**Air-switched magnetic gripper for robot arms**

**Who and why**
- For steel service centres that run and repair their own robot cells, moving cut plate and pipe.
- Vacuum cups burn on hot plate and leak on scale. A dropped plate or stopped cell costs more than the tool, so this is a premium product.

**Lifting**
- Payload 354 kg on thick flat plate at 20 °C, safety factor 5 (breakaway 17,366 N). Shear 4,218 N.
- Breakaway 8,800 N on 6.35 mm plate.
- Also takes pipe of 60.3 to 88.9 mm outside diameter.
- The load stays held if air or power fails.
- Off, the pull on plate is 20 N at most.

**Supply and signals**
- Air only: switches at 5 bar, with or without work under it, and withstands 10 bar. Rc 1/4 ports.
- The cell's throttles keep each switching stroke to 0.5 s or longer.
- Holds the cell's two 8 mm inductive sensors, one for on and one for off.

**Size and fit**
- At most 410 x 140 x 350 mm high, and 30 kg.
- Existing brackets grip long sides 97.6 mm apart. Heights are from the working face:
  - each side, height 94.5: two M8 316 apart and two 8 mm dowels 266 apart, on one centre
  - each side, low: two M8 at height 35 and two 8 mm dowels at 50, both 136 apart
  - each end: two M8 38.5 apart at height 87.5, two 50 apart at 35

**Environment and repair**
- Work and tool up to 150 °C; dust and mill scale; no washdown.
- The owner's fitters replace contact faces, actuator and bearings with hand tools and a simple jack.

**Making**
- 150 a year, by a machine shop that cuts from bar and plate.
- No budget for casting or moulding tools; one fitter builds each gripper.

The designer's answer:

## What the brief asks of the magnets

The bracket fixes the width at 97.6 mm. Two pole faces along a 336 mm body, less screw holes and reliefs, touch the plate over 11,630 mm². A pull of 17,366 N then needs √(2µ₀F/A) = 1.94 T, close to what mild steel carries. The flux through each pole is 1.94 T x 5,815 mm² = 11.3 mWb.

Other cases are 4,218 N in shear, 10 bar in the actuator, and 130 K of warming in a tool that mixes steel, aluminium and PTFE.

## Choosing how to switch

| Choice | Option | Result |
|---|---|---|
| Holding | Electromagnet | Drops the load without power and needs wiring |
| | Magnets pulled off the plate by a piston | 17,366 N at 5 bar needs a 210 mm bore where the width limit is 140, or three of 122 mm that fill the length |
| | **Stacks of two disc magnets, one turned** | Air only switches; the magnets hold |
| Stacks, each 2 x 70 x 21.5 mm at 1.3 T | Three | 11.7 mWb at best, 4% over the need before leakage |
| | **Four** | 15.7 mWb at best |
| Turning four rotors | One actuator each | Four sets of seals, and one failure leaves the tool partly on |
| | Rack | Covers 240 mm plus its stroke, then moves by that stroke. Within 400 mm the pinion radius is at most 24 mm, and it needs a slideway and a cylinder of 80 mm stroke |
| | **Four equal spur gears in a row** | Neighbours turn opposite ways, and half a turn either way switches a stack |

The lower magnet is fixed. With opposite poles stacked, flux closes inside the housing. After half a turn like poles align, and one long wall becomes north, the other south. Equal magnets in each stack keep the residual pull low.

## Getting flux into plate and pipe

The magnet housing is one mild-steel block with four bores 80 mm apart. A 10 mm slot through the webs parts the two pole walls. Some steel remains below the slot and at the ends, and leaks flux.

Two bolted shoes carry flux to the work. Their faces form a 120° V, 49 mm wide at the bottom. A pipe touches at half its radius: 15.1 mm from the centre for 60.3 mm pipe, 22.2 mm for 88.9 mm. Both points lie on the slopes. The smaller pipe's top reaches 9.5 mm, under a housing that starts at 10 mm.

Parts that would otherwise bridge north and south are non-magnetic: stainless hubs, keys and bottom discs, and an aluminium bearing plate and drive housing. The steel pinions still lie partly over the walls and take some flux.

## Torque from air to the last rotor

I estimate 7 N m per rotor with no work under the shoes, the worst case: 28 N m in all, to be tested. On 1.5 mm sheet the estimate is 22.5 N m.

A bought size 100 vane actuator has a chamber 100 mm across, 60 mm high, round a 36 mm hub. At 5 bar it gives 0.5 N/mm² x 1,920 mm² x 34 mm = 32.6 N m before friction, so I rate it at 30 N m, and 60 N m at 10 bar.

It stands over rotor 1, which leaves 226 mm of deck clear for hoses. The price is that the first mesh carries three stacks:

- In use: 21 N m / 40 mm = 525 N. At 10 bar: 1,125 N.
- Module 2, 40 teeth and 11 mm face give 525 / (11 x 2 x 0.39) = 61 MPa at the root, 131 MPa at 10 bar. Case-hardened 16MnCr5 stands about 300 MPa in reversing bending.
- Pinion 2 takes 525 + 350 N from its two meshes, or about 440 N per bearing; 940 N at 10 bar. A 6805 ball bearing stands about 2.6 kN at rest. The magnets' own pull on the rotor comes on top and is to be tested.

## Staying on without air

The swing is 190°, not 180°. Ten degrees past dead centre, the magnets push the vane against its stop. Play should take 2° at most at rotor 4, so they stay on if air fails. Off is their natural rest. No brake is needed if the test bears that out.

## Running at 150 °C

Aluminium outgrows steel. From the locating dowel at x = 40 to rotor 4 is 200 mm: 200 x 11.6 x 10⁻⁶ x 130 = 0.30 mm. The rotor has 0.5 mm to its bore wall, so 0.2 mm remains. But play can take 0.27 mm at the magnet's lower edge: 0.05 at the stem, 0.05 at the dogs and 0.17 as the pinion tilts in its hot bearing seats. So rotor 4 can rub, and the locating dowel must move to x = 120. That leaves 0.32 mm at rotors 1 and 4; whether it also covers bearing clearance and machining errors has to be worked out. The plate's screws at x = 200, which have 0.25 mm for 0.24 mm of growth, then need only 0.12 mm. The second dowel stands in slots. Both bearing rows sit in aluminium, so growth alone doesn't tilt the pinions, and their centres open slightly instead of binding.

The lower bores are closed by discs bedded in silicone. Air leaking past the actuator's shaft seal leaves through a 5 x 0.3 mm slit under the rear overhang, so pressure can't lift the discs.

## Pieces and how they are made

At 150 a year, everything not bought is cut from stock.

| Piece | Material | Process and what it asks |
|---|---|---|
| Magnet housing | mild steel S235 | milled, ground, blackened; bores stepped from above |
| Pole shoes, 2 | mild steel S235 | milled, ground both faces, nickel plated; one shape for both sides |
| Bottom discs, magnet keys, 4 each | stainless 304 | laser cut; flat outlines |
| Separators, 4 | PTFE | laser cut sheet |
| Hubs, 4 | stainless 303 | turned, milled |
| Pinions, 4 | 16MnCr5 | turned, milled, hobbed, case-hardened, journals ground; teeth stand clear of the journals |
| Bearing plate | aluminium 6061-T6 | milled, anodised |
| Drive housing | aluminium 6061-T6 | milled, anodised |
| Coupling | 42CrMo4 | turned, milled, broached; chip room behind the keyway |
| Target collar | aluminium 6061-T6 | turned, broached |
| Sensor cap | aluminium 6061-T6 | turned, milled, anodised |

Bought: N42SH magnets, actuator with FKM seals, 6805 bearings with grease for 150 °C, FKM O-ring, dowels, screws and plugs. There are no cables in the tool; two hoses go to the actuator, whose other two ports are plugged.

## Building and repairing it

1. A brass jack through each open bore lets the fixed magnet down; it is bonded and keyed.
2. Bottom discs and separators follow. Each rotor goes down on a rod screwed into its hub and settles at off.
3. Bearing plate, then pinions one by one. All sockets lie along the row, and either way a pinion fits its stem is in time.
4. Drive housing, coupling and actuator, target, cap, and last the shoes.

Worn shoes come off with ten screws from below. The actuator lifts off after four. The bearings need the actuator off first, as it covers four of the drive housing's ten screws. They are pressed on with 0.5 mm behind them, too little for a puller, so two pockets in each face of the gear give its claws 3.5 mm behind the bearing's outer ring and 9.5 mm beside it. The puller's screw bears on a 24 mm disc laid over the socket; a tube on the inner ring drives the new bearing home.

The pockets are 3 mm deep and leave 5 mm of gear between them. Even if they ran all round, the first mesh's 45 N m at 10 bar would shear that by only 45,000 / (2π x 14.5² x 5) = 7 MPa. The rim under the teeth stays 9 mm thick, twice their height.

## Check against the brief

- **354 kg, 17,366 N:** missed on estimate. Estimates run from 15 to 17.3 kN, so even the best is just short. To be tested. The magnets must be stronger, by height or by a grade that also stands 150 °C; how much has to be worked out, with an actuator to match, as 30 N m barely turns these. Taller magnets lift the gear room towards the M8 holes in the nose, which must stay clear of it.
- **8,800 N on 6.35 mm plate:** missed on estimate, 8.1 kN at best. To be tested. The shoes must be longer, to send flux through more of the plate; the length has to be worked out, and tested on thick plate too, where it may cost pull.
- **Shear 4,218 N:** to be tested; it needs a friction coefficient of at least 4,218 / 17,366 = 0.24, or 0.28 at the low estimate of 15 kN.
- **Pipe 60.3 to 88.9 mm:** met for fit; pull to be tested.
- **Holds without air or power:** to be tested, with 8° left past dead centre.
- **Residual pull 20 N:** to be tested; estimate 9 N.
- **Switches at 5 bar:** to be tested. 30 N m against 28 is thin when cycled empty; the new actuator must leave more.
- **10 bar:** met for the actuator's rating and the gear teeth; bearings to be tested, as the magnets' pull adds to their 940 N.
- **0.5 s stroke:** met only with the cell's throttles; the tool has no cushion.
- **Ports:** met. **Sensors:** met for fit; their signal is to be tested, as the target stops 1.7 mm off centre at both ends. Common ones stand about 70 °C, so the owner has to be asked for a type that stands the cap's heat.
- **Size:** met as drawn, 366 x 125 x 314 mm. **Mass:** met as drawn, 26.0 kg. Both have to be checked again with the new magnets, shoes and actuator.
- **Brackets:** met for the hole patterns, but not yet for heat, as below. The poles' centre lies 12 mm nose-ward of the upper pattern's, so at breakaway the heavier pair of M8 takes 4.7 kN each, 128 MPa in shear if the dowels took nothing; class 8.8 screws stand about 370.
- **150 °C:** fits missed at rotor 4, where the locating dowel must move as above, and at the upper dowels of a steel bracket: 266 mm of aluminium grows 0.40 mm more, so one dowel hole on each side must become a slot; actuator and pull to be tested, the pull being the weak spot. The magnets are at their grade's limit and lose about 14% of their flux, so up to 26% of the pull. The safety factor at 354 kg drops to about 3.7 at best. I limit hot loads to a fifth of the pull measured at 150 °C on plate of the same thickness, and the owner sets that limit in the cell's program; for thick plate at the low estimate that is 15,000 x 0.74 / (5 x 9.81) = 226 kg, and for thin plate less.
- **Dust:** to be tested.
- **Repair with hand tools and a jack:** met. Shoes and actuator unscrew, and the pinions' pockets let a puller's claws in behind the bearings.
- **No casting or moulding tools:** met. **One fitter:** to be tested. **Cost:** not costed.

The model that follows doesn't have the stronger magnets, the actuator to match, the longer shoes, the moved locating dowel or the slots for the bracket's dowels yet. It can't be released until all of them are drawn and tested, and the pull at 150 °C is measured for the hot load limits.

design.py (build123d, millimetres) builds the pieces and their assembly, and ends with product, the parts list, where each made piece names the folder of its shop programs. Its other words: bodies: what moves as one, the first standing still; joins: how the copies of a body hold; joints: a tree, each at 0 in the pose drawn; stops: copies that meet at the end of a range; couples: gears, screws, belts and cables; order: each copy with the way it comes from, and how far; show: about six seconds of the product at work; stands: false if it is held, hung or bolted down; mounted: what a wall, door or bench holds; part_of: the larger machine; carries: the load of its use; yearly: how many are made in a year; spec: the ratings, loads, sizes and flows of such a product; drives: what moves each axis; tools: tool points with their payload. Part 1 of 2:

FILE: design.py
"""Air-switched permanent-magnet gripper: four stacks of two disc magnets, turned on and off by a vane actuator through a row of spur gears."""

import functools
import math

from build123d import *


# x runs from the actuator's axis to the nose, z up from the working face.
WIDTH = 97.6
STATION_PITCH, STATION_END = 80, 48
STATIONS = [k * STATION_PITCH for k in range(4)]
WEBS = [x + STATION_PITCH / 2 for x in STATIONS[:-1]]
MIDDLE = STATIONS[-1] / 2
BOLT_PITCH, BOLT_Y = 79.25, 35
BOLT_XS = [MIDDLE + k * BOLT_PITCH for k in range(-2, 3)]
BOLTS = [(x, side * BOLT_Y) for x in BOLT_XS for side in (-1, 1)]
PITCH = {3: 0.5, 5: 0.8, 6: 1, 8: 1.25, 10: 1.5}  # ISO metric coarse
TAP_DRILL = {3: 2.5, 5: 4.2, 6: 5, 8: 6.8, 10: 8.5}
CLEAR = {5: 5.5, 6: 6.6, 8: 9, 10: 11}
LEAD = 0.5  # lead-in chamfers
BREAK = 0.3  # broken edges
SLIP, TIGHT = 0.02, 0.02  # outer rings and a dowel's loose end; pressed dowels
PLAY = 0.05  # running faces

# Pole shoes
SHOE_H, SHOE_FLAT_Y, SHOE_ANGLE = 10, 24.5, 30
SHOE_LAND = 0.3  # a land in place of the feather edge
SHOE_INNER_Y = SHOE_FLAT_Y - (SHOE_H - SHOE_LAND) / math.tan(math.radians(SHOE_ANGLE))
SHOE_CBORE_D, SHOE_CBORE_H, WINDOW_D = 15.5, 5, 68  # on the underside

# Magnet housing
BLOCK_L, BLOCK_H = STATIONS[-1] + 2 * STATION_END, 52.5
BLOCK_Z = SHOE_H
BLOCK_SIDE_SPAN = 136
BLOCK_SIDE_XS = [MIDDLE - BLOCK_SIDE_SPAN / 2, MIDDLE + BLOCK_SIDE_SPAN / 2]
BLOCK_TAP_Z, BLOCK_DOWEL_Z, BLOCK_SIDE_THREAD = 35, 50, 15
BLOCK_END_Y, BLOCK_END_THREAD = 25, 13
MOUNT_DOWEL_D, MOUNT_DOWEL_H = 8.02, 10  # takes an ISO 2338 dowel 8 m6
BORE_D, ROTOR_BORE_D = 70.2, 71  # the fixed magnet is bonded in the first; the rotor turns in the second, 0.5 clear of the wall
LEDGE_D, LEDGE_TOP, DISC_SEAT_D, DISC_SEAT_H = 66, 2.5, 69, 1.2
SLOT_W, END_WALL = 10, 3  # the slot parts north from south wall; what leaks across it eases switching on thin sheet
REAR_STEP = 3  # the slot's floor is higher behind the first bore, so that no key can lie there
SHOE_THREAD, BOLT_THREAD = 15, 18
DOWEL_D, DOWEL_L, DOWEL_SEAT, DOWEL_Y = 6, 40, 11, -22.5  # one pair locates both bearing plate and drive housing
DOWELS = [(WEBS[0], DOWEL_Y), (WEBS[-1], DOWEL_Y)]
DOWEL_SLOT_L = 8  # in each of the two the second dowel stands in a slot, as aluminium grows more than steel

# Magnet stacks
DISC_D, DISC_T = 68.8, 1
MAGNET_D, MAGNET_H, FOOT_D, FOOT_H = 70, 21.5, 65.4, 1.2
SEPARATOR_D, SEPARATOR_T, ROTOR_GAP = 69.5, 0.5, 0.5  # the PTFE has room to grow in the rotor's bore when hot
KEY_X, KEY_T, KEY_W, KEY_L, KEY_NOSE_W, KEY_NOSE_L = 38, 5, SLOT_W - 0.4, 5.6, 5, 9
KEY_GROOVE_R, KEY_GROOVE_W, KEY_GROOVE_H = 30.5, KEY_NOSE_W + 0.4, FOOT_H + KEY_T + 0.4
DOG_R, DOG_W, DOG_H = 28, 8, 4
MAGNET_CSK_D, MAGNET_HEAD_D = 14, 13.44
FIXED_Z = BLOCK_Z + LEDGE_TOP - FOOT_H
ROTOR_BORE_Z = FIXED_Z + MAGNET_H - LEAD
ROTOR_Z = FIXED_Z + MAGNET_H + SEPARATOR_T + ROTOR_GAP
HUB_Z = ROTOR_Z + MAGNET_H

# Drive housing
DRIVE_Z, DECK_Z, BULGE_Z, TOWER_Z = BLOCK_Z + BLOCK_H, 107, 152.5, 170
DRIVE_L, TOWER_L = 366, 140
REAR_X = -TOWER_L / 2
NOSE_X = REAR_X + DRIVE_L
CORNER_R, TOWER_R, BULGE_D, BULGE_BLEND = 4, 10, 120, 6
MOUNT_Z, MOUNT_THREAD = 94.5, 16
TAP_FROM_NOSE, TAP_SPAN, DOWEL_FROM_NOSE, DOWEL_SPAN = 30, 316, 55, 266
MOUNT_TAP_XS = [NOSE_X - TAP_FROM_NOSE - TAP_SPAN, NOSE_X - TAP_FROM_NOSE]
MOUNT_DOWEL_XS = [NOSE_X - DOWEL_FROM_NOSE - DOWEL_SPAN, NOSE_X - DOWEL_FROM_NOSE]
END_TAP_Y, END_TAP_Z = 19.25, 87.5
CBORE_D, DECK_SEAT_Z = 15, 97.5
TOWER_SEAT_Z = 117.5
DECK_BOLTS = [p for p in BOLTS if p[0] > TOWER_L / 2]
TOWER_BOLTS = [p for p in BOLTS if p[0] < TOWER_L / 2]
RECESS_D, RECESS_H, WELL_D = 112, 12, 44.5
PILOT_SEAT_D, PILOT_SEAT_H = 45.02, 6  # H7 on the actuator's h9 pilot: closer than the coupling's play in pinion 1
GLAND_BORE, GLAND_CORD, GLAND_W, GLAND_H = 55, 3, 4, 1.8  # an O-ring under the actuator's boss shuts the well; squeezed 23%
GLAND_D = GLAND_BORE + GLAND_CORD
ACTUATOR_THREAD = 23

# Gear train
# Four equal pinions mesh in a row, so neighbours turn opposite ways; half a turn either way switches a stack.
MODULE, TEETH, PRESSURE_ANGLE, BACKLASH, FACE_W = 2, 40, 20, 0.08, 11
PITCH_R, TOOTH_PITCH = MODULE * TEETH / 2, MODULE * math.pi
TIP_D = 2 * (PITCH_R + MODULE)
TOOTH_PHASE = 360 / TEETH / 4  # from the sockets' long axis to a tooth: with all sockets along the row, each tooth faces a gap
OVER_CENTRE = 10  # degrees; play takes 2 at most, so the magnets rest past dead centre when on, and stay on without air
SWING = 180 + OVER_CENTRE
BEARING_BORE, BEARING_D, BEARING_H, BEARING_SHOULDER_D = 25, 37, 7, 35  # ball bearing 6805 ZZ C3, with grease for 150 C
JOURNAL_D, SEAT_D, END_FLOAT = BEARING_BORE + 0.012, BEARING_D + SLIP, 0.3  # m5, H7; the float lies over the upper outer ring
PINION_COLLAR_D, PINION_COLLAR_H = 28, 0.5
CLAW_FROM, CLAW_TO, CLAW_W, CLAW_DEPTH, CLAW_CORNER_R = 14.5, 28, 12, 3, 3  # pockets in the gear's faces let a puller's claws in behind the bearings
PINION_H = 2 * (BEARING_H + PINION_COLLAR_H) + FACE_W
PINION_Z = DRIVE_Z + 1
MESH_Z = PINION_Z + PINION_H / 2
UPPER_BEARING_Z = PINION_Z + PINION_H - BEARING_H
POCKET_TOP_Z = PINION_Z + PINION_H + 2
SOCKET_L, SOCKET_R, SOCKET_FLOOR_R, SOCKET_LEAD = 20, 3, 0.5, 0.6
HUB_SOCKET_W, HUB_SOCKET_H, DRIVE_SOCKET_W, DRIVE_SOCKET_H = 12, 10, 11.5, 13  # unequal, so that no pinion goes on upside down
STEM_L, STEM_LEAD, COUPLING_END_PLAY = 9.5, 1, 0.2
HUB_D, HUB_T, HUB_BOSS_D = 69, 6, 24
HUB_BOSS_H = PINION_Z - HUB_Z
ROOM_D, ROOM_NECK_W, ROOM_BLEND = TIP_D + 2, 56, 9.5
ROOM_TOP_Z = UPPER_BEARING_Z + END_FLOAT
VENT_L, VENT_W, VENT_H, VENT_Y = 15, 5, 0.3, 17.5  # warm air, and what passes the actuator's shaft seal, leave by a slit under the rear overhang
VENT_X = -ROOM_D / 2
DOWEL_HOLE_H = DRIVE_Z + DOWEL_L - DOWEL_SEAT - ROOM_TOP_Z + LEAD
PLATE_T, PLATE_PLAY = 7.7, 0.5
PLATE_SCREW_Y, PLATE_THREAD, PLATE_CBORE_D, PLATE_CBORE_H = 12, 11, 11, 3.2  # flat seats, on which the plate can grow when hot
PLATE_SCREWS = [(x, side * PLATE_SCREW_Y) for x in WEBS for side in (-1, 1)]

# Vane actuator, bought whole, with the outside of an SMC CRB1BW100-190S; heights from its seam
ACT_W, ACT_L, ACT_HALF, ACT_R, ACT_DRAFT = 125, 140, 40, 11, 1.5
SEAM_Z = TOWER_Z + ACT_HALF
EAR_H, FLANK_W, PORT_BLOCK_W, NOOK_R = 23.5, 74, 79, 12  # the corners are cut down to ears for the body screws
GUSSET_W, GUSSET_H, GUSSET_L = 3, 5.5, 10  # between ear and flank
PAD_W, PAD_H, PAD_PROUD = 70, 30, 0.1  # machined port faces
NOTCH_W, NOTCH_TOP_W, NOTCH_H = 38, 44, 9.5  # between the mounting screws
BOSS_D, BOSS_H, BOSS_BLEND = 108, 11.5, 1.5
PORT_Y, PORT_Z, PORT_D, PORT_PITCH, PORT_H = 12, 16, 13.16, 1.337, 12  # ISO 7-1 Rc 1/4
PLUG_HEAD_D, PLUG_HEAD_H, PLUG_L = 15.4, 2, 8
REAR_HOLE_Y, REAR_HOLE_D = 10, 14  # two blind openings in the rear face
CORNERS = [(a, b) for a in (-1, 1) for b in (-1, 1)]
ACT_SCREW_X, ACT_SCREW_Y = 60, 30
EAR_SCREWS = [(a * (ACT_W / 2 - ACT_R), b * (ACT_W / 2 - ACT_R)) for a, b in CORNERS]
ACT_SCREWS = [(a * ACT_SCREW_X, b * ACT_SCREW_Y) for a, b in CORNERS]
WASHER_T, SPRING_WASHER_T = 1.6, 2.5
FACE_SCREW_R = 40
FACE_THREAD, PILOT_D, PILOT_H = 15, 45, 4
CHAMBER_D, CHAMBER_H, VANE_HUB_D, VANE_T, AIRWAY_D = 100, 60, 36, 20, 6
SEAL_T, SEAL_W, ORING_CORD, ORING_Z = 3, 6, 2.5, 35
SHAFT_D, LONG_END, SHORT_END, SQUARE_AF, SQUARE_L = 25, 65, 30, 19, 22
SHAFT_KEY_W, SHAFT_KEY_L, SHAFT_KEY_DEPTH, SHAFT_KEY_START = 7, 40, 4, 5
SHAFT_BEARING_D, SHAFT_BEARING_H = 37, 7  # 6805
SHAFT_END_D, SHAFT_SQUARE = SHAFT_D - 0.03, SQUARE_AF - 2 * PLAY
BOSS_TOP = ACT_HALF + BOSS_H
SHAFT_BEARING_Z = BOSS_TOP + PILOT_H - SHAFT_BEARING_H - 0.5
SHAFT_END_Z = SEAM_Z - BOSS_TOP - LONG_END

# Coupling, with heights from the floor of its bore
COUPLING_D, COUPLING_H, COUPLING_BACK, NECK_D, NECK_BACK = 39, 30, 1.5, 29, 3.5
KEYWAY_TO, CHIP_ROOM_D, CHIP_ROOM_Z, CHIP_ROOM_W, COUPLING_SCREW_Z = 15.8, 32.5, 2, 3, 20

# Sensor cap; heights from its underside
CAP_Z = SEAM_Z + BOSS_TOP
CAP_H, FLANGE_D, FLANGE_H, TURRET_D, TURRET_FLAT = 52.5, 107.5, 16.5, 62, 29.8
CAP_ANGLES, CAP_CSK_D, CAP_HEAD_D, CAP_HEAD_LAND = (0, 120, 240), 19.8, 20, 0.5
CAP_SCREWS = [(FACE_SCREW_R * math.cos(math.radians(a)), FACE_SCREW_R * math.sin(math.radians(a))) for a in CAP_ANGLES]
SENSOR_R, SENSOR_D, SENSOR_SCREW_ZS = 20, 8.1, (36.5, 46.5)  # takes 8 mm inductive sensors
SENSOR_SCREWS = [Plane((x, 0, z), z_dir=(x, 0, 0)) for x in (-TURRET_D / 2, TURRET_FLAT) for z in SENSOR_SCREW_ZS]
CAVITY_D, CAVITY_H = 54, 32.5  # wider than the sensors' circle: 5 mm in front of their faces are free of all metal but the target
COLLAR_D, COLLAR_H, COLLAR_MOUTH_D = 52, 18, 21
TARGET_ANGLE = 180 - OVER_CENTRE / 2  # the target's head covers a sensor's face at each end of the swing
TARGET_AT = (SENSOR_R * math.cos(math.radians(TARGET_ANGLE)), SENSOR_R * math.sin(math.radians(TARGET_ANGLE)))
COLLAR_Z = CAP_Z + SHORT_END - SQUARE_L

UP = (Align.CENTER, Align.CENTER, Align.MIN)


def facing(points, z, way=1):
    """Planes for holes that go into a level face, which looks up (1) or down (-1)."""
    return [Plane((x, y, z), z_dir=(0, 0, way)) for x, y in points]


def on_sides(xs, z):
    return [Plane((x, side * WIDTH / 2, z), z_dir=(0, side, 0)) for side in (-1, 1) for x in xs]


def on_ends(x0, x1, y, z):
    return [Plane((x, side * y, z), z_dir=(way, 0, 0)) for x, way in ((x0, -1), (x1, 1)) for side in (-1, 1)]


def half_section(*points):
    """The outline (diameter, z) of a round piece, to be revolved about z."""
    with BuildSketch(Plane.XZ) as section:
        with BuildLine():
            Polyline(*[(d / 2, z) for d, z in points], close=True)
        make_face()
    return section.sketch


def holes(planes, *steps):
    """Cuts a round hole at each plane. steps: (diameter, depth) from the mouth inward."""
    with BuildPart() as cutter:
        revolve(half_section((0, -steps[0][1]), *[(d, -depth) for d, depth in steps], (0, -steps[-1][1])), Axis.Z)
    with Locations(*planes):
        add(cutter.part, mode=Mode.SUBTRACT)


def led_in(d, depth, lead=LEAD, start=0):
    return [(d + 2 * lead, start), (d, start + lead), (d, depth)]


def drill_depth(size, thread):
    return thread + 3 * PITCH[size]


def tapped(size, thread):
    return [*led_in(size, thread, BREAK), (TAP_DRILL[size], thread), (TAP_DRILL[size], drill_depth(size, thread))]


def ream_drill(d):
    return round(d - 0.2, 1)


def reamed(d, depth):
    return [*led_in(d, depth), (ream_drill(d), depth), (ream_drill(d), depth + 1)]


def ring(bore, outside, height):
    with BuildPart() as part:
        Cylinder(outside / 2, height, align=UP)
        Hole(bore / 2)
    return part.part


def level_edges(part, z):
    """The outer edges of the faces that lie level at z."""
    return [e for f in part.faces().filter_by(Plane.XY) if abs(f.center().Z - z) < 1e-6 for e in f.outer_wire().edges()]


def mouth_edges(part, z):
    """The edges of the openings in the faces that lie level at z."""
    return [e for f in part.faces().filter_by(Plane.XY) if abs(f.center().Z - z) < 1e-6 for w in f.inner_wires() for e in w.edges()]


def make_pole_shoe():
    """Origin under rotor 1 on the working face; drawn for the +y side."""
    with BuildPart() as shoe:
        with BuildSketch(Plane.YZ.offset(-STATION_END)):
            Polygon((SHOE_FLAT_Y, 0), (WIDTH / 2 - BREAK, 0), (WIDTH / 2, BREAK), (WIDTH / 2, SHOE_H), (SHOE_INNER_Y, SHOE_H), (SHOE_INNER_Y, SHOE_H - SHOE_LAND), align=None)
        extrude(amount=BLOCK_L)
        with Locations(*[(x, 0) for x in STATIONS]):
            Hole(WINDOW_D / 2)
        holes(facing([(x, BOLT_Y) for x in BOLT_XS], 0, -1), *led_in(SHOE_CBORE_D, SHOE_CBORE_H, BREAK), (CLEAR[8], SHOE_CBORE_H), (CLEAR[8], SHOE_H))
    return shoe.part


def block_outline():
    with BuildSketch() as outline:
        with Locations((MIDDLE, 0)):
            Rectangle(BLOCK_L, WIDTH)
        chamfer(outline.vertices(), LEAD)
    return outline.sketch


def make_magnet_housing():
    """Origin under rotor 1 on the underside. Its long walls are the north and the south pole."""
    centres = [(x, 0) for x in STATIONS]
    step, ledge = DRIVE_Z - ROTOR_BORE_Z, BLOCK_H - LEDGE_TOP
    with BuildPart() as block:
        extrude(block_outline(), BLOCK_H)
        chamfer(level_edges(block, 0) + level_edges(block, BLOCK_H), BREAK)
        holes(facing(centres, BLOCK_H), *led_in(ROTOR_BORE_D, step), (BORE_D, step), (BORE_D, ledge), (LEDGE_D, ledge), (LEDGE_D, BLOCK_H))
        holes(facing(centres, 0, -1), (DISC_SEAT_D, 0), (DISC_SEAT_D, DISC_SEAT_H))
        nose = BLOCK_L - STATION_END - END_WALL
        for rear, floor in ((END_WALL - STATION_END, LEDGE_TOP + REAR_STEP), (0, LEDGE_TOP)):
            with BuildSketch(Plane.XY.offset(floor)):
                with Locations(((rear + nose) / 2, 0)):
                    SlotOverall(nose - rear, SLOT_W)
            extrude(amount=BLOCK_H, mode=Mode.SUBTRACT)
        holes(facing(BOLTS, BLOCK_H), *tapped(8, BOLT_THREAD))
        holes(facing(PLATE_SCREWS, BLOCK_H), *tapped(5, PLATE_THREAD))
        holes(facing(DOWELS, BLOCK_H), *reamed(DOWEL_D - TIGHT, DOWEL_SEAT))
        holes(facing(BOLTS, 0, -1), *tapped(8, SHOE_THREAD))
        holes(on_sides(BLOCK_SIDE_XS, BLOCK_TAP_Z - BLOCK_Z), *tapped(8, BLOCK_SIDE_THREAD))
        holes(on_sides(BLOCK_SIDE_XS, BLOCK_DOWEL_Z - BLOCK_Z), *reamed(MOUNT_DOWEL_D, MOUNT_DOWEL_H))
        holes(on_ends(-STATION_END, BLOCK_L - STATION_END, BLOCK_END_Y, BLOCK_TAP_Z - BLOCK_Z), *tapped(8, BLOCK_END_THREAD))
    return block.part


def make_bottom_disc():
    """Non-magnetic; closes the bore from below once the magnets are in. The shoes overlap its rim."""
    with BuildPart() as disc:
        Cylinder(DISC_D / 2, DISC_T, align=UP)
    return disc.part


def make_separator():
    """The rotor magnet stands on it until its hub is drawn up into the pinion."""
    with BuildPart() as disc:
        Cylinder(SEPARATOR_D / 2, SEPARATOR_T, align=UP)
    return disc.part


def key_outline():
    with BuildSketch() as outline:
        Rectangle(KEY_L, KEY_W)
        Rectangle(KEY_NOSE_L, KEY_NOSE_W, align=(Align.MAX, Align.CENTER))
        fillet(outline.vertices(), 1)
    return outline.sketch


def make_magnet_key():
    """Non-magnetic; bonded in a fixed magnet's one groove, it rides down the slot and keeps the poles facing the long walls.
    A web has room for one key, and the rear end for none, so all four magnets go in the same way round."""
    with BuildPart() as key:
        extrude(key_outline(), KEY_T)
    return key.part


def rim_grooves(inner_r, width, count):
    """Open to the rim, the first at +x; inner_r is the centre of the round end."""
    with BuildSketch() as outline:
        with PolarLocations(inner_r + MAGNET_D / 8, count):
            SlotCenterToCenter(MAGNET_D / 4, width)
    return outline.sketch


def make_fixed_magnet():
    """Magnetised along y, 1.3 T, with north at -y. Its foot drops through the bore's ledge; upside down it would foul the rotor."""
    with BuildPart() as disc:
        revolve(half_section((0, 0), (FOOT_D, 0), (FOOT_D, FOOT_H), (MAGNET_D - 2 * LEAD, FOOT_H), (MAGNET_D, FOOT_H + LEAD),
                             (MAGNET_D, MAGNET_H - LEAD), (MAGNET_D - 2 * LEAD, MAGNET_H), (0, MAGNET_H)), Axis.Z)
        extrude(rim_grooves(KEY_GROOVE_R, KEY_GROOVE_W, 1), KEY_GROOVE_H, mode=Mode.SUBTRACT)
    return disc.part


def make_rotor_magnet():
    """Magnetised along y, 1.3 T. It fits its hub both ways round, and turns by itself to stand against its fixed magnet: off."""
    with BuildPart() as disc:
        Cylinder(MAGNET_D / 2, MAGNET_H, align=UP)
        chamfer(disc.edges().filter_by(GeomType.CIRCLE), LEAD)
        with BuildSketch(Plane.XY.offset(MAGNET_H - DOG_H - LEAD)):
            add(rim_grooves(DOG_R, DOG_W + 2 * PLAY, 2))
        extrude(amount=MAGNET_H, mode=Mode.SUBTRACT)
        holes(facing([(0, 0)], 0, -1), *led_in(CLEAR[6], MAGNET_H, (MAGNET_CSK_D - CLEAR[6]) / 2))
    return disc.part


def socket_outline(width, side_play=0, end_play=0):
    """A socket in the pinion, or with play the stem that sits in it."""
    with BuildSketch() as outline:
        RectangleRounded(SOCKET_L - 2 * end_play, width - 2 * side_play, SOCKET_R)
    return outline.sketch


def hub_stem():
    return socket_outline(HUB_SOCKET_W, PLAY, PLAY)


def coupling_stem():
    return socket_outline(DRIVE_SOCKET_W, PLAY, COUPLING_END_PLAY)


def dog_outline():
    with BuildSketch() as outline:
        add(rim_grooves(DOG_R, DOG_W, 2))
        Circle(HUB_D / 2, mode=Mode.INTERSECT)
    return outline.sketch


def make_hub():
    """Non-magnetic. Two dogs centre and turn the rotor magnet; one screw holds the magnet to it, another draws it up into the pinion.
    The upper end of the thread also takes the jack's rod, by which the rotor is let down into its bore or drawn out."""
    top = HUB_BOSS_H + STEM_L
    with BuildPart() as hub:
        revolve(half_section((0, 0), (HUB_D, 0), (HUB_D, HUB_T - LEAD), (HUB_D - 2 * LEAD, HUB_T), (HUB_BOSS_D, HUB_T), (HUB_BOSS_D, HUB_BOSS_H), (0, HUB_BOSS_H)), Axis.Z)
        with BuildSketch(Plane.XY.offset(HUB_BOSS_H)):
            add(hub_stem())
        extrude(amount=STEM_L)
        chamfer(level_edges(hub, top), STEM_LEAD)
        extrude(dog_outline(), DOG_H, dir=(0, 0, -1))
        chamfer(level_edges(hub, -DOG_H), LEAD)
        holes(facing([(0, 0)], top), *led_in(6, top - BREAK, BREAK), (6 + 2 * BREAK, top))
    return hub.part


def pinion_outline():
    """Involute teeth, the first TOOTH_PHASE from +x."""
    angle = math.radians(PRESSURE_ANGLE)
    base, root, tip = PITCH_R * math.cos(angle), PITCH_R - 1.25 * MODULE, TIP_D / 2
    involute = lambda a: math.tan(a) - a
    half = lambda r: (TOOTH_PITCH / 2 - BACKLASH) / (2 * PITCH_R) + involute(angle) - involute(math.acos(min(base / r, 1)))
    polar = lambda r, a: (r * math.cos(a), r * math.sin(a))
    radii = [root + (tip - root) * k / 6 for k in range(7)]
    step = 2 * math.pi / TEETH
    with BuildSketch() as outline:
        with BuildLine():
            for at in (math.radians(TOOTH_PHASE) + k * step for k in range(TEETH)):
                for side in (-1, 1):
                    Spline(*[polar(r, at + side * half(r)) for r in radii])
                ThreePointArc(polar(tip, at - half(tip)), polar(tip, at), polar(tip, at + half(tip)))
                ThreePointArc(polar(root, at + half(root)), polar(root, at + step / 2), polar(root, at + step - half(root)))
        make_face()
    return outline.sketch


@functools.cache
def make_pinion():
    """Teeth between two bearing journals. The lower socket takes the hub's stem; the upper one the head of its screw, and in pinion 1 the coupling's stem."""
    low = BEARING_H + PINION_COLLAR_H
    with BuildPart() as pinion:
        with BuildSketch(Plane.XY.offset(low)):
            add(pinion_outline())
        extrude(amount=FACE_W)
        for z, way in ((low, 1), (low + FACE_W, -1)):
            revolve(half_section((TIP_D - 4 * LEAD, z - way * LEAD), (TIP_D + 2 * LEAD, z - way * LEAD), (TIP_D + 2 * LEAD, z + 2 * way * LEAD)), Axis.Z, mode=Mode.SUBTRACT)
            with BuildSketch(Plane.XY.offset(z)):
                with Locations((0, -(CLAW_FROM + CLAW_TO) / 2), (0, (CLAW_FROM + CLAW_TO) / 2)):
                    RectangleRounded(CLAW_W, CLAW_TO - CLAW_FROM, CLAW_CORNER_R)
            extrude(amount=way * CLAW_DEPTH, mode=Mode.SUBTRACT)
        revolve(half_section((0, 0), (JOURNAL_D - 2 * LEAD, 0), (JOURNAL_D, LEAD), (JOURNAL_D, BEARING_H), (PINION_COLLAR_D, BEARING_H),
                             (PINION_COLLAR_D, PINION_H - BEARING_H), (JOURNAL_D, PINION_H - BEARING_H), (JOURNAL_D, PINION_H - LEAD),
                             (JOURNAL_D - 2 * LEAD, PINION_H), (0, PINION_H)), Axis.Z)
        extrude(socket_outline(HUB_SOCKET_W), HUB_SOCKET_H, mode=Mode.SUBTRACT)
        with BuildSketch(Plane.XY.offset(PINION_H)):
            add(socket_outline(DRIVE_SOCKET_W))
        extrude(amount=-DRIVE_SOCKET_H, mode=Mode.SUBTRACT)
        chamfer(mouth_edges(pinion, 0) + mouth_edges(pinion, PINION_H), SOCKET_LEAD)
        fillet(level_edges(pinion, HUB_SOCKET_H) + level_edges(pinion, PINION_H - DRIVE_SOCKET_H), SOCKET_FLOOR_R)
        Hole(CLEAR[6] / 2)
    return pinion.part


def room_outline(play=0):
    """The gear room, or with play the bearing plate that is its floor."""
    with BuildSketch() as outline:
        with Locations(*[(x, 0) for x in STATIONS]):
            Circle(ROOM_D / 2 - play)
        with Locations((MIDDLE, 0)):
            Rectangle(STATIONS[-1], ROOM_NECK_W - 2 * play)
        fillet([v for v in outline.vertices() if abs(abs(v.Y) - ROOM_NECK_W / 2 + play) < 1e-3], ROOM_BLEND + play)
    return outline.sketch


def dowel_slot():
    with BuildSketch() as outline:
        with Locations(DOWELS[1]):
            SlotOverall(DOWEL_SLOT_L, DOWEL_D + SLIP)
    return outline.sketch


def cut_dowel_slot(part, z, depth):
    """Sinks the slot from the level face at z, with its lead-in."""
    with BuildSketch(Plane.XY.offset(z)) as slot:
        add(dowel_slot())
    extrude(slot.sketch, depth, mode=Mode.SUBTRACT)
    chamfer([e for e in mouth_edges(part, z) if math.dist((e.center().X, e.center().Y), DOWELS[1]) < DOWEL_SLOT_L / 2 + PLAY], LEAD)


def make_bearing_plate():
    """Screwed on the magnet housing; it carries the lower bearings and covers the bores."""
    seat = DRIVE_Z + PLATE_T - PINION_Z
    with BuildPart() as plate:
        extrude(room_outline(PLATE_PLAY), PLATE_T)
        chamfer(level_edges(plate, PLATE_T), LEAD)
        holes(facing([(x, 0) for x in STATIONS], PLATE_T), *led_in(SEAT_D, seat), (BEARING_SHOULDER_D, seat), (BEARING_SHOULDER_D, PLATE_T))
        cut_dowel_slot(plate, 0, PLATE_T)
        holes(facing(DOWELS[:1], 0, -1), *led_in(DOWEL_D + SLIP, PLATE_T))
        holes(facing(PLATE_SCREWS, PLATE_T), *led_in(PLATE_CBORE_D, PLATE_CBORE_H, BREAK), (CLEAR[5], PLATE_CBORE_H), (CLEAR[5], PLATE_T))
    return plate.part


def drive_outline():
    with BuildSketch() as outline:
        with Locations(((REAR_X + NOSE_X) / 2, 0)):
            RectangleRounded(DRIVE_L, WIDTH, CORNER_R)
    return outline.sketch


def tower_outline(bulge=False):
    with BuildSketch() as outline:
        Rectangle(TOWER_L, WIDTH)
        fillet(outline.vertices().group_by(Axis.X)[0], CORNER_R)
        fillet(outline.vertices().group_by(Axis.X)[-1], TOWER_R)
        if bulge:
            Circle(BULGE_D / 2)
            fillet([v for v in outline.vertices() if abs(math.hypot(v.X, v.Y) - BULGE_D / 2) < 1e-3], BULGE_BLEND)
    return outline.sketch


def make_drive_housing():
    """Origin under the actuator's axis on the underside."""
    deck, top = DECK_Z - DRIVE_Z, TOWER_Z - DRIVE_Z
    roof, pocket = ROOM_TOP_Z - DRIVE_Z, POCKET_TOP_Z - DRIVE_Z
    shoulder = roof + BEARING_H
    with BuildPart() as housing:
        extrude(drive_outline(), deck)
        chamfer(level_edges(housing, 0) + [e for e in level_edges(housing, deck) if e.bounding_box().max.X > TOWER_L / 2], LEAD)
        with BuildSketch(Plane.XY.offset(deck - 1)):
            add(tower_outline())
        extrude(amount=BULGE_Z - DECK_Z + 1)
        with BuildSketch(Plane.XY.offset(BULGE_Z - DRIVE_Z)):
            add(tower_outline(bulge=True))
        extrude(amount=TOWER_Z - BULGE_Z)
        chamfer(level_edges(housing, top), LEAD)
        # Gear room
        extrude(room_outline(), roof, mode=Mode.SUBTRACT)
        chamfer(mouth_edges(housing, 0), LEAD)
        with BuildSketch():
            with Locations((VENT_X, VENT_Y)):
                SlotCenterToCenter(VENT_L, VENT_W)
        extrude(amount=VENT_H, mode=Mode.SUBTRACT)
        holes(facing([(x, 0) for x in STATIONS], 0, -1), *led_in(SEAT_D, shoulder, start=roof), (BEARING_SHOULDER_D, shoulder), (BEARING_SHOULDER_D, pocket))
        cut_dowel_slot(housing, roof, DOWEL_HOLE_H)
        holes(facing(DOWELS[:1], roof, -1), *reamed(DOWEL_D + SLIP, DOWEL_HOLE_H))
        # Actuator seat and the coupling's well
        holes(facing([(0, 0)], top), *led_in(RECESS_D, RECESS_H), *led_in(PILOT_SEAT_D, RECESS_H + PILOT_SEAT_H, start=RECESS_H), (WELL_D, RECESS_H + PILOT_SEAT_H), (WELL_D, top - pocket))
        with BuildSketch(Plane.XY.offset(top - RECESS_H)):
            Circle((GLAND_D + GLAND_W) / 2)
            Circle((GLAND_D - GLAND_W) / 2, mode=Mode.SUBTRACT)
        extrude(amount=-GLAND_H, mode=Mode.SUBTRACT)
        holes(facing(ACT_SCREWS, top), *tapped(8, ACTUATOR_THREAD))
        # Housing screws
        holes(facing(DECK_BOLTS, deck), *led_in(CBORE_D, DECK_Z - DECK_SEAT_Z), (CLEAR[8], DECK_Z - DECK_SEAT_Z), (CLEAR[8], deck))
        holes(facing(TOWER_BOLTS, top), (CBORE_D, 0), (CBORE_D, TOWER_Z - TOWER_SEAT_Z), (CLEAR[8], TOWER_Z - TOWER_SEAT_Z), (CLEAR[8], top))
        # Mounting faces for the robot's bracket: M8 x 1.25 and 8 mm dowels
        holes(on_sides(MOUNT_TAP_XS, MOUNT_Z - DRIVE_Z), *tapped(8, MOUNT_THREAD))
        holes(on_sides(MOUNT_DOWEL_XS, MOUNT_Z - DRIVE_Z), *reamed(MOUNT_DOWEL_D, MOUNT_DOWEL_H))
        holes(on_ends(REAR_X, NOSE_X, END_TAP_Y, END_TAP_Z - DRIVE_Z), *tapped(8, MOUNT_THREAD))
    return housing.part


def make_coupling():
    """Keyed on the actuator's shaft; its stem, in line with the keyway, sits in pinion 1."""
    tip = -NECK_BACK - STEM_L
    with BuildPart() as coupling:
        revolve(half_section((0, -NECK_BACK), (NECK_D, -NECK_BACK), (NECK_D, -COUPLING_BACK),
                             (COUPLING_D - 2 * LEAD, -COUPLING_BACK), (COUPLING_D, LEAD - COUPLING_BACK), (COUPLING_D, COUPLING_H - LEAD),
                             (COUPLING_D - 2 * LEAD, COUPLING_H), (0, COUPLING_H)), Axis.Z)
        with BuildSketch(Plane.XY.offset(tip)):
            add(coupling_stem())
        extrude(amount=STEM_L)
        chamfer(level_edges(coupling, tip), STEM_LEAD)
        near, far = COUPLING_H - CHIP_ROOM_Z - CHIP_ROOM_W, COUPLING_H - CHIP_ROOM_Z
        holes(facing([(0, 0)], COUPLING_H), *led_in(SHAFT_D, near), (CHIP_ROOM_D, near), (CHIP_ROOM_D, far), (SHAFT_D, far), (SHAFT_D, COUPLING_H))
        with Locations((0, 0, CHIP_ROOM_Z + CHIP_ROOM_W)):
            Box(KEYWAY_TO, SHAFT_KEY_W, near, align=(Align.MIN, Align.CENTER, Align.MIN), mode=Mode.SUBTRACT)
        holes([Plane((-COUPLING_D / 2, 0, COUPLING_SCREW_Z), z_dir=(-1, 0, 0))], (6, 0), (6, COUPLING_D / 2))
    return coupling.part


@functools.cache
def actuator_half():
    """One casting serves for both halves. Origin in the seam; the ports face +x."""
    lean = math.tan(math.radians(ACT_DRAFT))
    with BuildPart() as half:
        with BuildSketch() as cross:
            Rectangle(FLANK_W, ACT_W)
            Rectangle(ACT_L - 2 * PAD_PROUD, PORT_BLOCK_W)
            fillet([v for v in cross.vertices() if abs(v.X) < ACT_W / 2 - 1 and abs(v.Y) < ACT_W / 2 - 1], NOOK_R)
            fillet([v for v in cross.vertices() if abs(v.X) > ACT_W / 2], 3)
        extrude(amount=ACT_HALF, taper=ACT_DRAFT)
        chamfer(level_edges(half, ACT_HALF), 1)
        with BuildSketch():
            RectangleRounded(ACT_W, ACT_W, ACT_R)
        extrude(amount=EAR_H, taper=ACT_DRAFT)
        for a, b in CORNERS:
            corners = [(0, EAR_H + GUSSET_H, 0), (0, EAR_H, 0), (GUSSET_W, EAR_H, 0), (0, EAR_H, GUSSET_L)]
            *gusset, tip = [Vector(a * (FLANK_W / 2 - z * lean + out), b * (ACT_W / 2 - z * lean - back), z) for out, z, back in corners]
            loft([Face(Wire.make_polygon(gusset)), Vertex(*tip)], ruled=True)
        Box(ACT_L, PAD_W, PAD_H, align=UP)
        with BuildSketch(Plane.XZ):
            with Locations((BOSS_D / 2 + BOSS_BLEND, ACT_HALF + BOSS_BLEND)):
                Rectangle(2 * BOSS_BLEND, BOSS_BLEND, align=Align.MAX)
                Circle(BOSS_BLEND, mode=Mode.SUBTRACT)
        revolve(axis=Axis.Z)
        with BuildSketch(Plane.YZ):
            Polygon((-NOTCH_W / 2, ACT_HALF - NOTCH_H), (NOTCH_W / 2, ACT_HALF - NOTCH_H), (NOTCH_TOP_W / 2, ACT_HALF), (-NOTCH_TOP_W / 2, ACT_HALF), align=None)
        extrude(amount=ACT_L, both=True, mode=Mode.SUBTRACT)
        revolve(half_section((0, PAD_H), (BOSS_D + 0.4, PAD_H), (BOSS_D, BOSS_TOP - BREAK), (BOSS_D - 2 * BREAK, BOSS_TOP), (PILOT_D - PLAY, BOSS_TOP),
                             (PILOT_D - PLAY, BOSS_TOP + PILOT_H - LEAD), (PILOT_D - 1, BOSS_TOP + PILOT_H), (0, BOSS_TOP + PILOT_H)), Axis.Z)
        # Vane chamber, seal groove, bearing seat and airways
        groove_d, groove_w, way = SHAFT_D + 1.6 * ORING_CORD, 1.35 * ORING_CORD, SHAFT_D + 0.3
        holes(facing([(0, 0)], 0, -1), (CHAMBER_D, 0), (CHAMBER_D, CHAMBER_H / 2), (way, CHAMBER_H / 2), (way, ORING_Z - groove_w / 2), (groove_d, ORING_Z - groove_w / 2),
              (groove_d, ORING_Z + groove_w / 2), (way, ORING_Z + groove_w / 2), (way, SHAFT_BEARING_Z - 1), (SHAFT_BEARING_D - 3, SHAFT_BEARING_Z - 1),
              (SHAFT_BEARING_D - 3, SHAFT_BEARING_Z), (SHAFT_BEARING_D, SHAFT_BEARING_Z), (SHAFT_BEARING_D, BOSS_TOP + PILOT_H))
        airway = [(PORT_D, PORT_H), (AIRWAY_D, PORT_H + 2), (AIRWAY_D, ACT_L / 4)]
        holes([Plane((ACT_L / 2, PORT_Y, PORT_Z), z_dir=(1, 0, 0))], (PORT_D + 1, 0), (PORT_D, LEAD), *airway)
        holes([Plane((ACT_L / 2, -PORT_Y, PORT_Z), z_dir=(1, 0, 0))], *led_in(PLUG_HEAD_D + 0.2, PLUG_HEAD_H, BREAK), (PORT_D, PLUG_HEAD_H), *airway)
        holes([Plane((-ACT_L / 2, REAR_HOLE_Y, PORT_Z), z_dir=(-1, 0, 0))], *led_in(REAR_HOLE_D, 5), (REAR_HOLE_D - 4, 5), (REAR_HOLE_D - 5, 6), (REAR_HOLE_D - 5, 12))
        holes(facing(ACT_SCREWS, ACT_HALF), (CLEAR[8], 0), (CLEAR[8], ACT_HALF))
        holes(facing(CAP_SCREWS + [(-x, y) for x, y in CAP_SCREWS], BOSS_TOP), (10, 0), (10, FACE_THREAD))
    return half.part


def make_actuator_top():
    with BuildPart() as top:
        add(actuator_half())
        holes(facing(EAR_SCREWS, EAR_H), (CLEAR[10], 0), (CLEAR[10], EAR_H))
    return top.part


def make_actuator_base():
    with BuildPart() as base:
        add(actuator_half())
        holes(facing(EAR_SCREWS, EAR_H), (10, 0), (10, EAR_H))
    return base.part


def vane_frame(inset):
    """The vane seen along x, drawn back from the chamber's walls by inset."""
    with BuildSketch(Plane.YZ) as frame:
        with Locations((VANE_HUB_D / 2 - SEAL_T, 0)):
            Rectangle(CHAMBER_D / 2 - VANE_HUB_D / 2 + SEAL_T - inset, CHAMBER_H - 2 * inset, align=(Align.MIN, Align.CENTER))
    return frame.sketch


def make_vane_seal():
    """Moulded round the vane's edge."""
    with BuildPart() as seal:
        extrude(vane_frame(0), SEAL_W / 2, both=True)
        extrude(vane_frame(SEAL_T), SEAL_W / 2, both=True, mode=Mode.SUBTRACT)
        Cylinder(CHAMBER_D / 2, CHAMBER_H, mode=Mode.INTERSECT)
    return seal.part


def make_vane_shaft():
    """Origin in the seam. The vane points to +y, against the stopper: the magnets are off."""
    low, high, hub = -BOSS_TOP - LONG_END, BOSS_TOP + SHORT_END, CHAMBER_H / 2 - 0.1
    end = SHAFT_END_D
    with BuildPart() as shaft:
        extrude(vane_frame(0.1), VANE_T / 2, both=True)
        Cylinder(CHAMBER_D / 2 - 0.2, CHAMBER_H, mode=Mode.INTERSECT)
        revolve(half_section((0, low), (end - 2, low), (end, low + 1), (end, -BOSS_TOP - PILOT_H), (SHAFT_D, -BOSS_TOP - PILOT_H), (SHAFT_D, -hub), (VANE_HUB_D, -hub),
                             (VANE_HUB_D, hub), (SHAFT_D, hub), (SHAFT_D, high - 1), (SHAFT_D - 2, high), (0, high)), Axis.Z)
        add(make_vane_seal(), mode=Mode.SUBTRACT)
        with BuildSketch(Plane.XY.offset(high - SQUARE_L)):
            Circle(SHAFT_D)
            Rectangle(SHAFT_SQUARE, SHAFT_SQUARE, mode=Mode.SUBTRACT)
        extrude(amount=SQUARE_L, mode=Mode.SUBTRACT)
        with BuildSketch(Plane.YZ.offset(SHAFT_D / 2 - SHAFT_KEY_DEPTH)):
            with Locations((0, low + SHAFT_KEY_START + SHAFT_KEY_L / 2)):
                SlotOverall(SHAFT_KEY_L, SHAFT_KEY_W - 0.03, rotation=90)
        extrude(amount=SHAFT_KEY_W, mode=Mode.SUBTRACT)
    return shaft.part


def make_shaft_key():
    """JIS B 1301 parallel key, 7 x 7."""
    with BuildPart() as key:
        with BuildSketch(Plane.YZ):
            SlotOverall(SHAFT_KEY_L, SHAFT_KEY_W - 0.03, rotation=90)
        extrude(amount=SHAFT_KEY_W)
    return key.part


def make_stopper_seal():
    """Runs round the stopper between the two ports, and wipes the vane's hub."""
    with BuildPart() as seal:
        with BuildSketch(Plane.XZ):
            with Locations(((CHAMBER_D + VANE_HUB_D) / 4, 0)):
                Rectangle((CHAMBER_D - VANE_HUB_D) / 2, CHAMBER_H)
                Rectangle((CHAMBER_D - VANE_HUB_D) / 2 - 2 * SEAL_T, CHAMBER_H - 2 * SEAL_T, mode=Mode.SUBTRACT)
        extrude(amount=SEAL_W / 2, both=True)
        Cylinder(CHAMBER_D / 2, CHAMBER_H, mode=Mode.INTERSECT)
    return seal.part


def make_stopper():
    """Fills the chamber on the ports' side. An airway leads from each port to a hollow in the face that the vane meets."""
    hollow_y = (CHAMBER_D + VANE_HUB_D) / 4
    with BuildPart() as stopper:
        Cylinder(CHAMBER_D / 2, CHAMBER_H)
        Hole(VANE_HUB_D / 2 + 0.2)
        faces = {1: Plane.YZ.offset(VANE_T / 2), -1: Plane.YZ.rotated((0, 0, OVER_CENTRE)).offset(VANE_T / 2)}
        for face in faces.values():
            split(bisect_by=face)
        add(make_stopper_seal(), mode=Mode.SUBTRACT)
        for side, face in faces.items():
            with Locations(face.location * Pos(side * hollow_y, 0)):
                Box(20, CHAMBER_H - 12, 4, mode=Mode.SUBTRACT)
            mouth, outlet = Vector(CHAMBER_D / 2 - 1.5, side * PORT_Y, side * PORT_Z), face.from_local_coords((side * hollow_y, side * PORT_Z))
            holes([Plane(mouth, z_dir=mouth - outlet)], (AIRWAY_D, -5), (AIRWAY_D, (mouth - outlet).length))
    return stopper.part


def make_shaft_seal():
    """O-ring 25 x 2.5, as squeezed in its groove."""
    with BuildPart() as seal:
        with BuildSketch(Plane.XZ):
            with Locations((SHAFT_D / 2 + 0.4 * ORING_CORD, 0)):
                SlotOverall(1.15 * ORING_CORD, 0.8 * ORING_CORD, rotation=90)
        revolve(axis=Axis.Z)
    return seal.part


def make_port_plug():
    """R 1/4, origin under its head."""
    with BuildPart() as plug:
        revolve(half_section((0, -PLUG_L), (PORT_D - 1.5, -PLUG_L), (PORT_D, 0.75 - PLUG_L), (PORT_D, 0), (PLUG_HEAD_D, 0), (PLUG_HEAD_D, PLUG_HEAD_H - 0.8),
                             (PLUG_HEAD_D - 1.6, PLUG_HEAD_H), (11, PLUG_HEAD_H), (10, PLUG_HEAD_H - LEAD), (0, PLUG_HEAD_H - LEAD)), Axis.Z)
        extrude(hexagon_socket(6, PLUG_HEAD_H), -6, mode=Mode.SUBTRACT)
    return plug.part


def make_target_collar():
    """Sits on the shaft's square. The solid head of the steel screw in its top passes 1 mm under the off or the on sensor."""
    with BuildPart() as collar:
        Cylinder(COLLAR_D / 2, COLLAR_H, align=UP)
        chamfer(collar.edges().filter_by(GeomType.CIRCLE), LEAD)
        Box(SQUARE_AF, SQUARE_AF, COLLAR_H, align=UP, mode=Mode.SUBTRACT)
        holes(facing([(0, 0)], 0, -1), (COLLAR_MOUTH_D, 0), (SQUARE_AF - 1, (COLLAR_MOUTH_D - SQUARE_AF + 1) / 2))
        holes(facing([TARGET_AT], COLLAR_H), (6, 0), (6, COLLAR_H))
        holes([Plane((COLLAR_D / 2, 0, COLLAR_H / 2), z_dir=(1, 0, 0))], (5, 0), (5, COLLAR_D / 2))
    return collar.part


def make_sensor_cap():
    """Its three countersunk screws centre and clock it."""
    with BuildPart() as cap:
        revolve(half_section((0, CAVITY_H), (CAVITY_D, CAVITY_H), (CAVITY_D, LEAD), (CAVITY_D + 2 * LEAD, 0), (FLANGE_D - 2 * BREAK, 0), (FLANGE_D, BREAK),
                             (FLANGE_D, FLANGE_H - BREAK), (FLANGE_D - 2 * BREAK, FLANGE_H), (TURRET_D, FLANGE_H), (TURRET_D, CAP_H - BREAK),
                             (TURRET_D - 2 * BREAK, CAP_H), (0, CAP_H)), Axis.Z)
        with BuildSketch(Plane.XY.offset(FLANGE_H)):
            with PolarLocations(TURRET_FLAT, len(CAP_ANGLES)):
                Rectangle(5, TURRET_D / 2, align=(Align.MIN, Align.CENTER))
        extrude(amount=CAP_H, mode=Mode.SUBTRACT)
        holes(facing(CAP_SCREWS, FLANGE_H), *led_in(CLEAR[10], FLANGE_H, (CAP_CSK_D - CLEAR[10]) / 2))
        holes(facing([(-SENSOR_R, 0), (SENSOR_R, 0)], CAP_H), *led_in(SENSOR_D, CAP_H - CAVITY_H, BREAK))
        holes(SENSOR_SCREWS, (3, 0), (3, TURRET_D / 2 - SENSOR_R))
    return cap.part


# Standard parts
SOCKET = {8: (13, 6), 10: (16, 8)}  # ISO 4762: head, key
BUTTON = {5: (9.5, 3), 6: (10.5, 4), 8: (14, 5)}  # ISO 7380: head, key


def hexagon_socket(across_flats, z):
    with BuildSketch(Plane.XY.offset(z)) as socket:
        RegularPolygon(across_flats / 2, 6, major_radius=False)
    return socket.sketch


def shank(size, length):
    return [(0, -length), (0.85 * size, -length), (size, 0.075 * size - length)]


def make_cap_screw(size, length, knurled=False):
    head, key = SOCKET[size]
    with BuildPart() as screw:
        revolve(half_section(*shank(size, length), (size, 0), (head, 0), (head, 0.9 * size), (head - 0.18 * size, size), (0, size)), Axis.Z)
        extrude(hexagon_socket(key, size), -0.55 * size, mode=Mode.SUBTRACT)
        if knurled:
            with BuildSketch(Plane.XY.offset(0.2 * size)):
                with PolarLocations(head / 2 + 3.9, 2 * size):
                    Circle(4)
            extrude(amount=size, mode=Mode.SUBTRACT)
    return screw.part


def make_button_screw(size, length):
    head, key = BUTTON[size]
    crown, rim = (3 * size / 8, 0.55 * size), (head / 2, head / 20)
    with BuildPart() as screw:
        with BuildSketch(Plane.XZ):
            with BuildLine():
                Polyline(crown, (0, crown[1]), *[(d / 2, z) for d, z in shank(size, length)], (size / 2, 0), (head / 2, 0), rim)
                RadiusArc(crown, rim, head / 2)
            make_face()
        revolve(axis=Axis.Z)
        extrude(hexagon_socket(key, crown[1]), -0.325 * size, mode=Mode.SUBTRACT)
    return screw.part


def make_hexagon_screw(size, length, across_flats, height):
    with BuildPart() as screw:
        revolve(half_section(*shank(size, length), (size, 0), (0, 0)), Axis.Z)
        extrude(hexagon_socket(across_flats, 0), height)
    return screw.part


def make_countersunk_screw(size, length, head, key, land=0):
    with BuildPart() as screw:
        revolve(half_section(*shank(size, length), (size, (size - head) / 2 - land), *([(head, -land)] if land else []), (head, 0), (0, 0)), Axis.Z)
        extrude(hexagon_socket(key, 0), -0.44 * size, mode=Mode.SUBTRACT)
    return screw.part


def make_set_screw(size, length):
    with BuildPart() as screw:
        revolve(half_section(*shank(size, length), (size, 0), (0, 0)), Axis.Z)
        extrude(hexagon_socket(size / 2, 0), -0.39 * length, mode=Mode.SUBTRACT)
    return screw.part


def make_dowel(d, length):
    with BuildPart() as pin:
        Cylinder(d / 2, length, align=UP)
        chamfer(pin.edges().filter_by(GeomType.CIRCLE), d / 10)
    return pin.part


def make_spring_washer():
    with BuildPart() as washer:
        add(ring(10.2, 16.6, SPRING_WASHER_T))
        chamfer(washer.edges().filter_by(GeomType.CIRCLE), LEAD)
        Box(10, 0.8, SPRING_WASHER_T, align=(Align.MIN, Align.CENTER, Align.MIN), mode=Mode.SUBTRACT)
    return washer.part


def make_o_ring(bore, cord):
    with BuildPart() as seal:
        Torus((bore + cord) / 2, cord / 2)
    return seal.part

if __name__ == "__main__":
    shoe, disc, separator, key = make_pole_shoe(), make_bottom_disc(), make_separator(), make_magnet_key()
    fixed_magnet, rotor_magnet, hub, pinion = make_fixed_magnet(), make_rotor_magnet(), make_hub(), make_pinion()
    dowel, plug, shaft_seal = make_dowel(DOWEL_D, DOWEL_L), make_port_plug(), make_shaft_seal()
    inner_ring, outer_ring = ring(BEARING_BORE, 28.8, BEARING_H), ring(29.2, BEARING_D, BEARING_H)
    shaft_inner_ring, shaft_outer_ring = ring(SHAFT_D, 28.8, SHAFT_BEARING_H), ring(29.2, SHAFT_BEARING_D, SHAFT_BEARING_H)
    shoe_screw, deck_screw, tower_screw = make_button_screw(8, 16), make_cap_screw(8, 50), make_cap_screw(8, 70)
    actuator_screw, body_screw, sensor_screw = make_cap_screw(8, 100, knurled=True), make_cap_screw(10, 45, knurled=True), make_set_screw(3, 5)
    plate_screw, cap_screw = make_button_screw(5, 12), make_countersunk_screw(10, 30, CAP_HEAD_D, 6, CAP_HEAD_LAND)
    washer, spring_washer = ring(10.5, 18, WASHER_T), make_spring_washer()
    magnet_screw, hub_screw = make_countersunk_screw(6, 30, MAGNET_HEAD_D, 4), make_button_screw(6, 10)
    bearings = [Pos(x, 0, z) for z in (PINION_Z, UPPER_BEARING_Z) for x in STATIONS]
    halves = [Pos(0, 0, SEAM_Z) * Rot(turn, 0, 0) for turn in (0, 180)]
    ear_z = SEAM_Z + EAR_H
    assembly = Compound(children=[
        Pos(0, 0, BLOCK_Z) * make_magnet_housing(),  # Magnet housing-1
        *[Pos(x, 0, 0) * Rot(0, 0, turn) * shoe for x, turn in ((0, 0), (STATIONS[-1], 180))],  # Pole shoe
        *[Pos(x, y, SHOE_CBORE_H) * Rot(180, 0, 0) * shoe_screw for x, y in BOLTS],  # Shoe screw
        *[Pos(x, 0, BLOCK_Z + DISC_SEAT_H - DISC_T) * disc for x in STATIONS],  # Bottom disc
        *[Pos(x + KEY_X, 0, BLOCK_Z + LEDGE_TOP) * key for x in STATIONS],  # Magnet key
        *[Pos(x, 0, FIXED_Z) * fixed_magnet for x in STATIONS],  # Fixed magnet
        *[Pos(x, 0, FIXED_Z + MAGNET_H) * separator for x in STATIONS],  # Separator
        *[Pos(x, 0, ROTOR_Z) * rotor_magnet for x in STATIONS],  # Rotor magnet
        *[Pos(x, 0, HUB_Z) * hub for x in STATIONS],  # Hub
        *[Pos(x, 0, ROTOR_Z + (MAGNET_CSK_D - MAGNET_HEAD_D) / 2) * Rot(180, 0, 0) * magnet_screw for x in STATIONS],  # Magnet screw
        *[Pos(x, y, DRIVE_Z - DOWEL_SEAT) * dowel for x, y in DOWELS],  # Housing dowel
        Pos(0, 0, DRIVE_Z) * make_bearing_plate(),  # Bearing plate-1
        *[Pos(x, y, DRIVE_Z + PLATE_T - PLATE_CBORE_H) * plate_screw for x, y in PLATE_SCREWS],  # Plate screw
        *[Pos(x, 0, PINION_Z) * pinion for x in STATIONS],  # Pinion
        *[Pos(x, 0, PINION_Z + PINION_H - DRIVE_SOCKET_H) * hub_screw for x in STATIONS],  # Hub screw
        *[at * inner_ring for at in bearings],  # Bearing inner ring
        *[at * outer_ring for at in bearings],  # Bearing outer ring
        Pos(0, 0, DRIVE_Z) * make_drive_housing(),  # Drive housing-1
        Pos(0, 0, TOWER_Z - RECESS_H - GLAND_H + GLAND_CORD / 2) * make_o_ring(GLAND_BORE, GLAND_CORD),  # Well seal-1
        *[Pos(x, y, DECK_SEAT_Z) * deck_screw for x, y in DECK_BOLTS],  # Deck screw
        *[Pos(x, y, TOWER_SEAT_Z) * tower_screw for x, y in TOWER_BOLTS],  # Tower screw
        Pos(0, 0, SHAFT_END_Z) * make_coupling(),  # Coupling-1
        Pos(-SHAFT_END_D / 2 - 6, 0, SHAFT_END_Z + COUPLING_SCREW_Z) * Rot(0, -90, 0) * make_set_screw(6, 6),  # Coupling screw-1
        halves[0] * make_actuator_top(),  # Actuator top-1
        halves[1] * make_actuator_base(),  # Actuator base-1
        halves[0] * make_vane_shaft(),  # Vane shaft-1
        halves[0] * make_vane_seal(),  # Vane seal-1
        halves[0] * make_stopper(),  # Stopper-1
        halves[0] * make_stopper_seal(),  # Stopper seal-1
        *[at * Pos(0, 0, ORING_Z) * shaft_seal for at in halves],  # Shaft seal
        *[at * Pos(0, 0, SHAFT_BEARING_Z) * shaft_inner_ring for at in halves],  # Shaft bearing inner ring
        *[at * Pos(0, 0, SHAFT_BEARING_Z) * shaft_outer_ring for at in halves],  # Shaft bearing outer ring
        Pos(SHAFT_D / 2 - SHAFT_KEY_DEPTH, 0, SHAFT_END_Z + SHAFT_KEY_START + SHAFT_KEY_L / 2) * make_shaft_key(),  # Shaft key-1
        *[Pos(x, y, ear_z) * washer for x, y in EAR_SCREWS],  # Body washer
        *[Pos(x, y, ear_z + WASHER_T) * spring_washer for x, y in EAR_SCREWS],  # Spring washer
        *[Pos(x, y, ear_z + WASHER_T + SPRING_WASHER_T) * body_screw for x, y in EAR_SCREWS],  # Body screw
        *[at * Pos(ACT_L / 2 - PLUG_HEAD_H, -PORT_Y, PORT_Z) * Rot(0, 90, 0) * plug for at in halves],  # Port plug
        *[Pos(x, y, SEAM_Z + ACT_HALF) * actuator_screw for x, y in ACT_SCREWS],  # Actuator screw
        Pos(0, 0, COLLAR_Z) * make_target_collar(),  # Target collar-1
        Pos(*TARGET_AT, COLLAR_Z + COLLAR_H) * make_hexagon_screw(6, 12, 10, 4),  # Target screw-1
        Pos(SHAFT_SQUARE / 2 + 16, 0, COLLAR_Z + COLLAR_H / 2) * Rot(0, 90, 0) * make_set_screw(5, 16),  # Collar screw-1
        Pos(0, 0, CAP_Z) * make_sensor_cap(),  # Sensor cap-1
        *[Pos(x, y, CAP_Z + FLANGE_H + (CAP_HEAD_D - CAP_CSK_D) / 2 + CAP_HEAD_LAND) * cap_screw for x, y in CAP_SCREWS],  # Cap screw
        *[Pos(0, 0, CAP_Z) * Location(at) * Pos(0, 0, -BREAK) * sensor_screw for at in SENSOR_SCREWS],  # Sensor screw
    ])


def copies(name, numbers):
    return [f"{name}-{n}" for n in (range(1, numbers + 1) if isinstance(numbers, int) else numbers)]


def rotor(n):
    return [f"Rotor magnet-{n}", f"Hub-{n}", f"Pinion-{n}", f"Magnet screw-{n}", f"Hub screw-{n}", *copies("Bearing inner ring", (n, n + 4))]


def bearing(n):
    return [f"Bearing outer ring-{n}", f"Bearing inner ring-{n}"]


def female(d, pitch, start, end):
    return {"male": False, "d": d, "pitch": pitch, "from": list(start), "to": list(end)}


def put(names, way, travel):
    return {"put": names, "from": way, "travel": travel}


ABOVE, BELOW = [0, 0, 1], [0, 0, -1]
ACTUATOR = "pneumatic vane rotary actuator, size 100, 190 degrees, 10 bar"
ACTUATOR_PAINT = "#c2baac paint"
ACTUATOR_THREADS = [*(female(PORT_D, PORT_PITCH, (ACT_L / 2, y, PORT_Z), (ACT_L / 2 - PORT_H, y, PORT_Z)) for y in (-PORT_Y, PORT_Y)),
                    *(female(10, 1.5, (side * x, y, BOSS_TOP), (side * x, y, BOSS_TOP - FACE_THREAD)) for x, y in CAP_SCREWS for side in (-1, 1))]
ACTUATOR_PARTS = ["Actuator top-1", "Actuator base-1", "Vane shaft-1", "Vane seal-1", "Stopper-1", "Stopper seal-1", "Shaft key-1",
                  *copies("Shaft seal", 2), *copies("Shaft bearing inner ring", 2), *copies("Shaft bearing outer ring", 2),
                  *copies("Body screw", 4), *copies("Body washer", 4), *copies("Spring washer", 4)]
FOUR = range(1, 5)

product = {
    "name": "Pneumatic magnetic gripper, four 70 mm stacks",
    "yearly": 150,
    "pieces": {
        "Magnet housing": {"folder": "magnet_housing", "material": "mild steel S235", "finish": "#242326 blackened steel"},
        "Pole shoe": {"folder": "pole_shoe", "material": "mild steel S235", "finish": "#dfe2e8 nickel"},
        "Bottom disc": {"folder": "bottom_disc", "material": "stainless steel 304", "finish": "stainless steel"},
        "Magnet key": {"folder": "magnet_key", "material": "stainless steel 304", "finish": "stainless steel"},
        "Separator": {"folder": "separator", "material": "PTFE", "finish": "white plastic"},
        "Hub": {"folder": "hub", "material": "stainless steel 303", "finish": "stainless steel"},
        "Pinion": {"folder": "pinion", "material": "case-hardening steel 16MnCr5", "finish": "steel"},
        "Bearing plate": {"folder": "bearing_plate", "material": "aluminium 6061-T6", "finish": "anodised aluminium"},
        "Drive housing": {"folder": "drive_housing", "material": "aluminium 6061-T6", "finish": "#dccd3c anodised aluminium"},
        "Coupling": {"folder": "coupling", "material": "alloy steel 42CrMo4", "finish": "blackened steel"},  # from hardened and tempered bar
        "Target collar": {"folder": "target_collar", "material": "aluminium 6061-T6", "finish": "aluminium"},
        "Sensor cap": {"folder": "sensor_cap", "material": "aluminium 6061-T6", "finish": "#101014 anodised aluminium"},
        "Fixed magnet": {"bought": "NdFeB N42SH disc magnet 70 x 21.5, diametric, with one key groove", "material": "NdFeB", "finish": "nickel", "grams": 614},
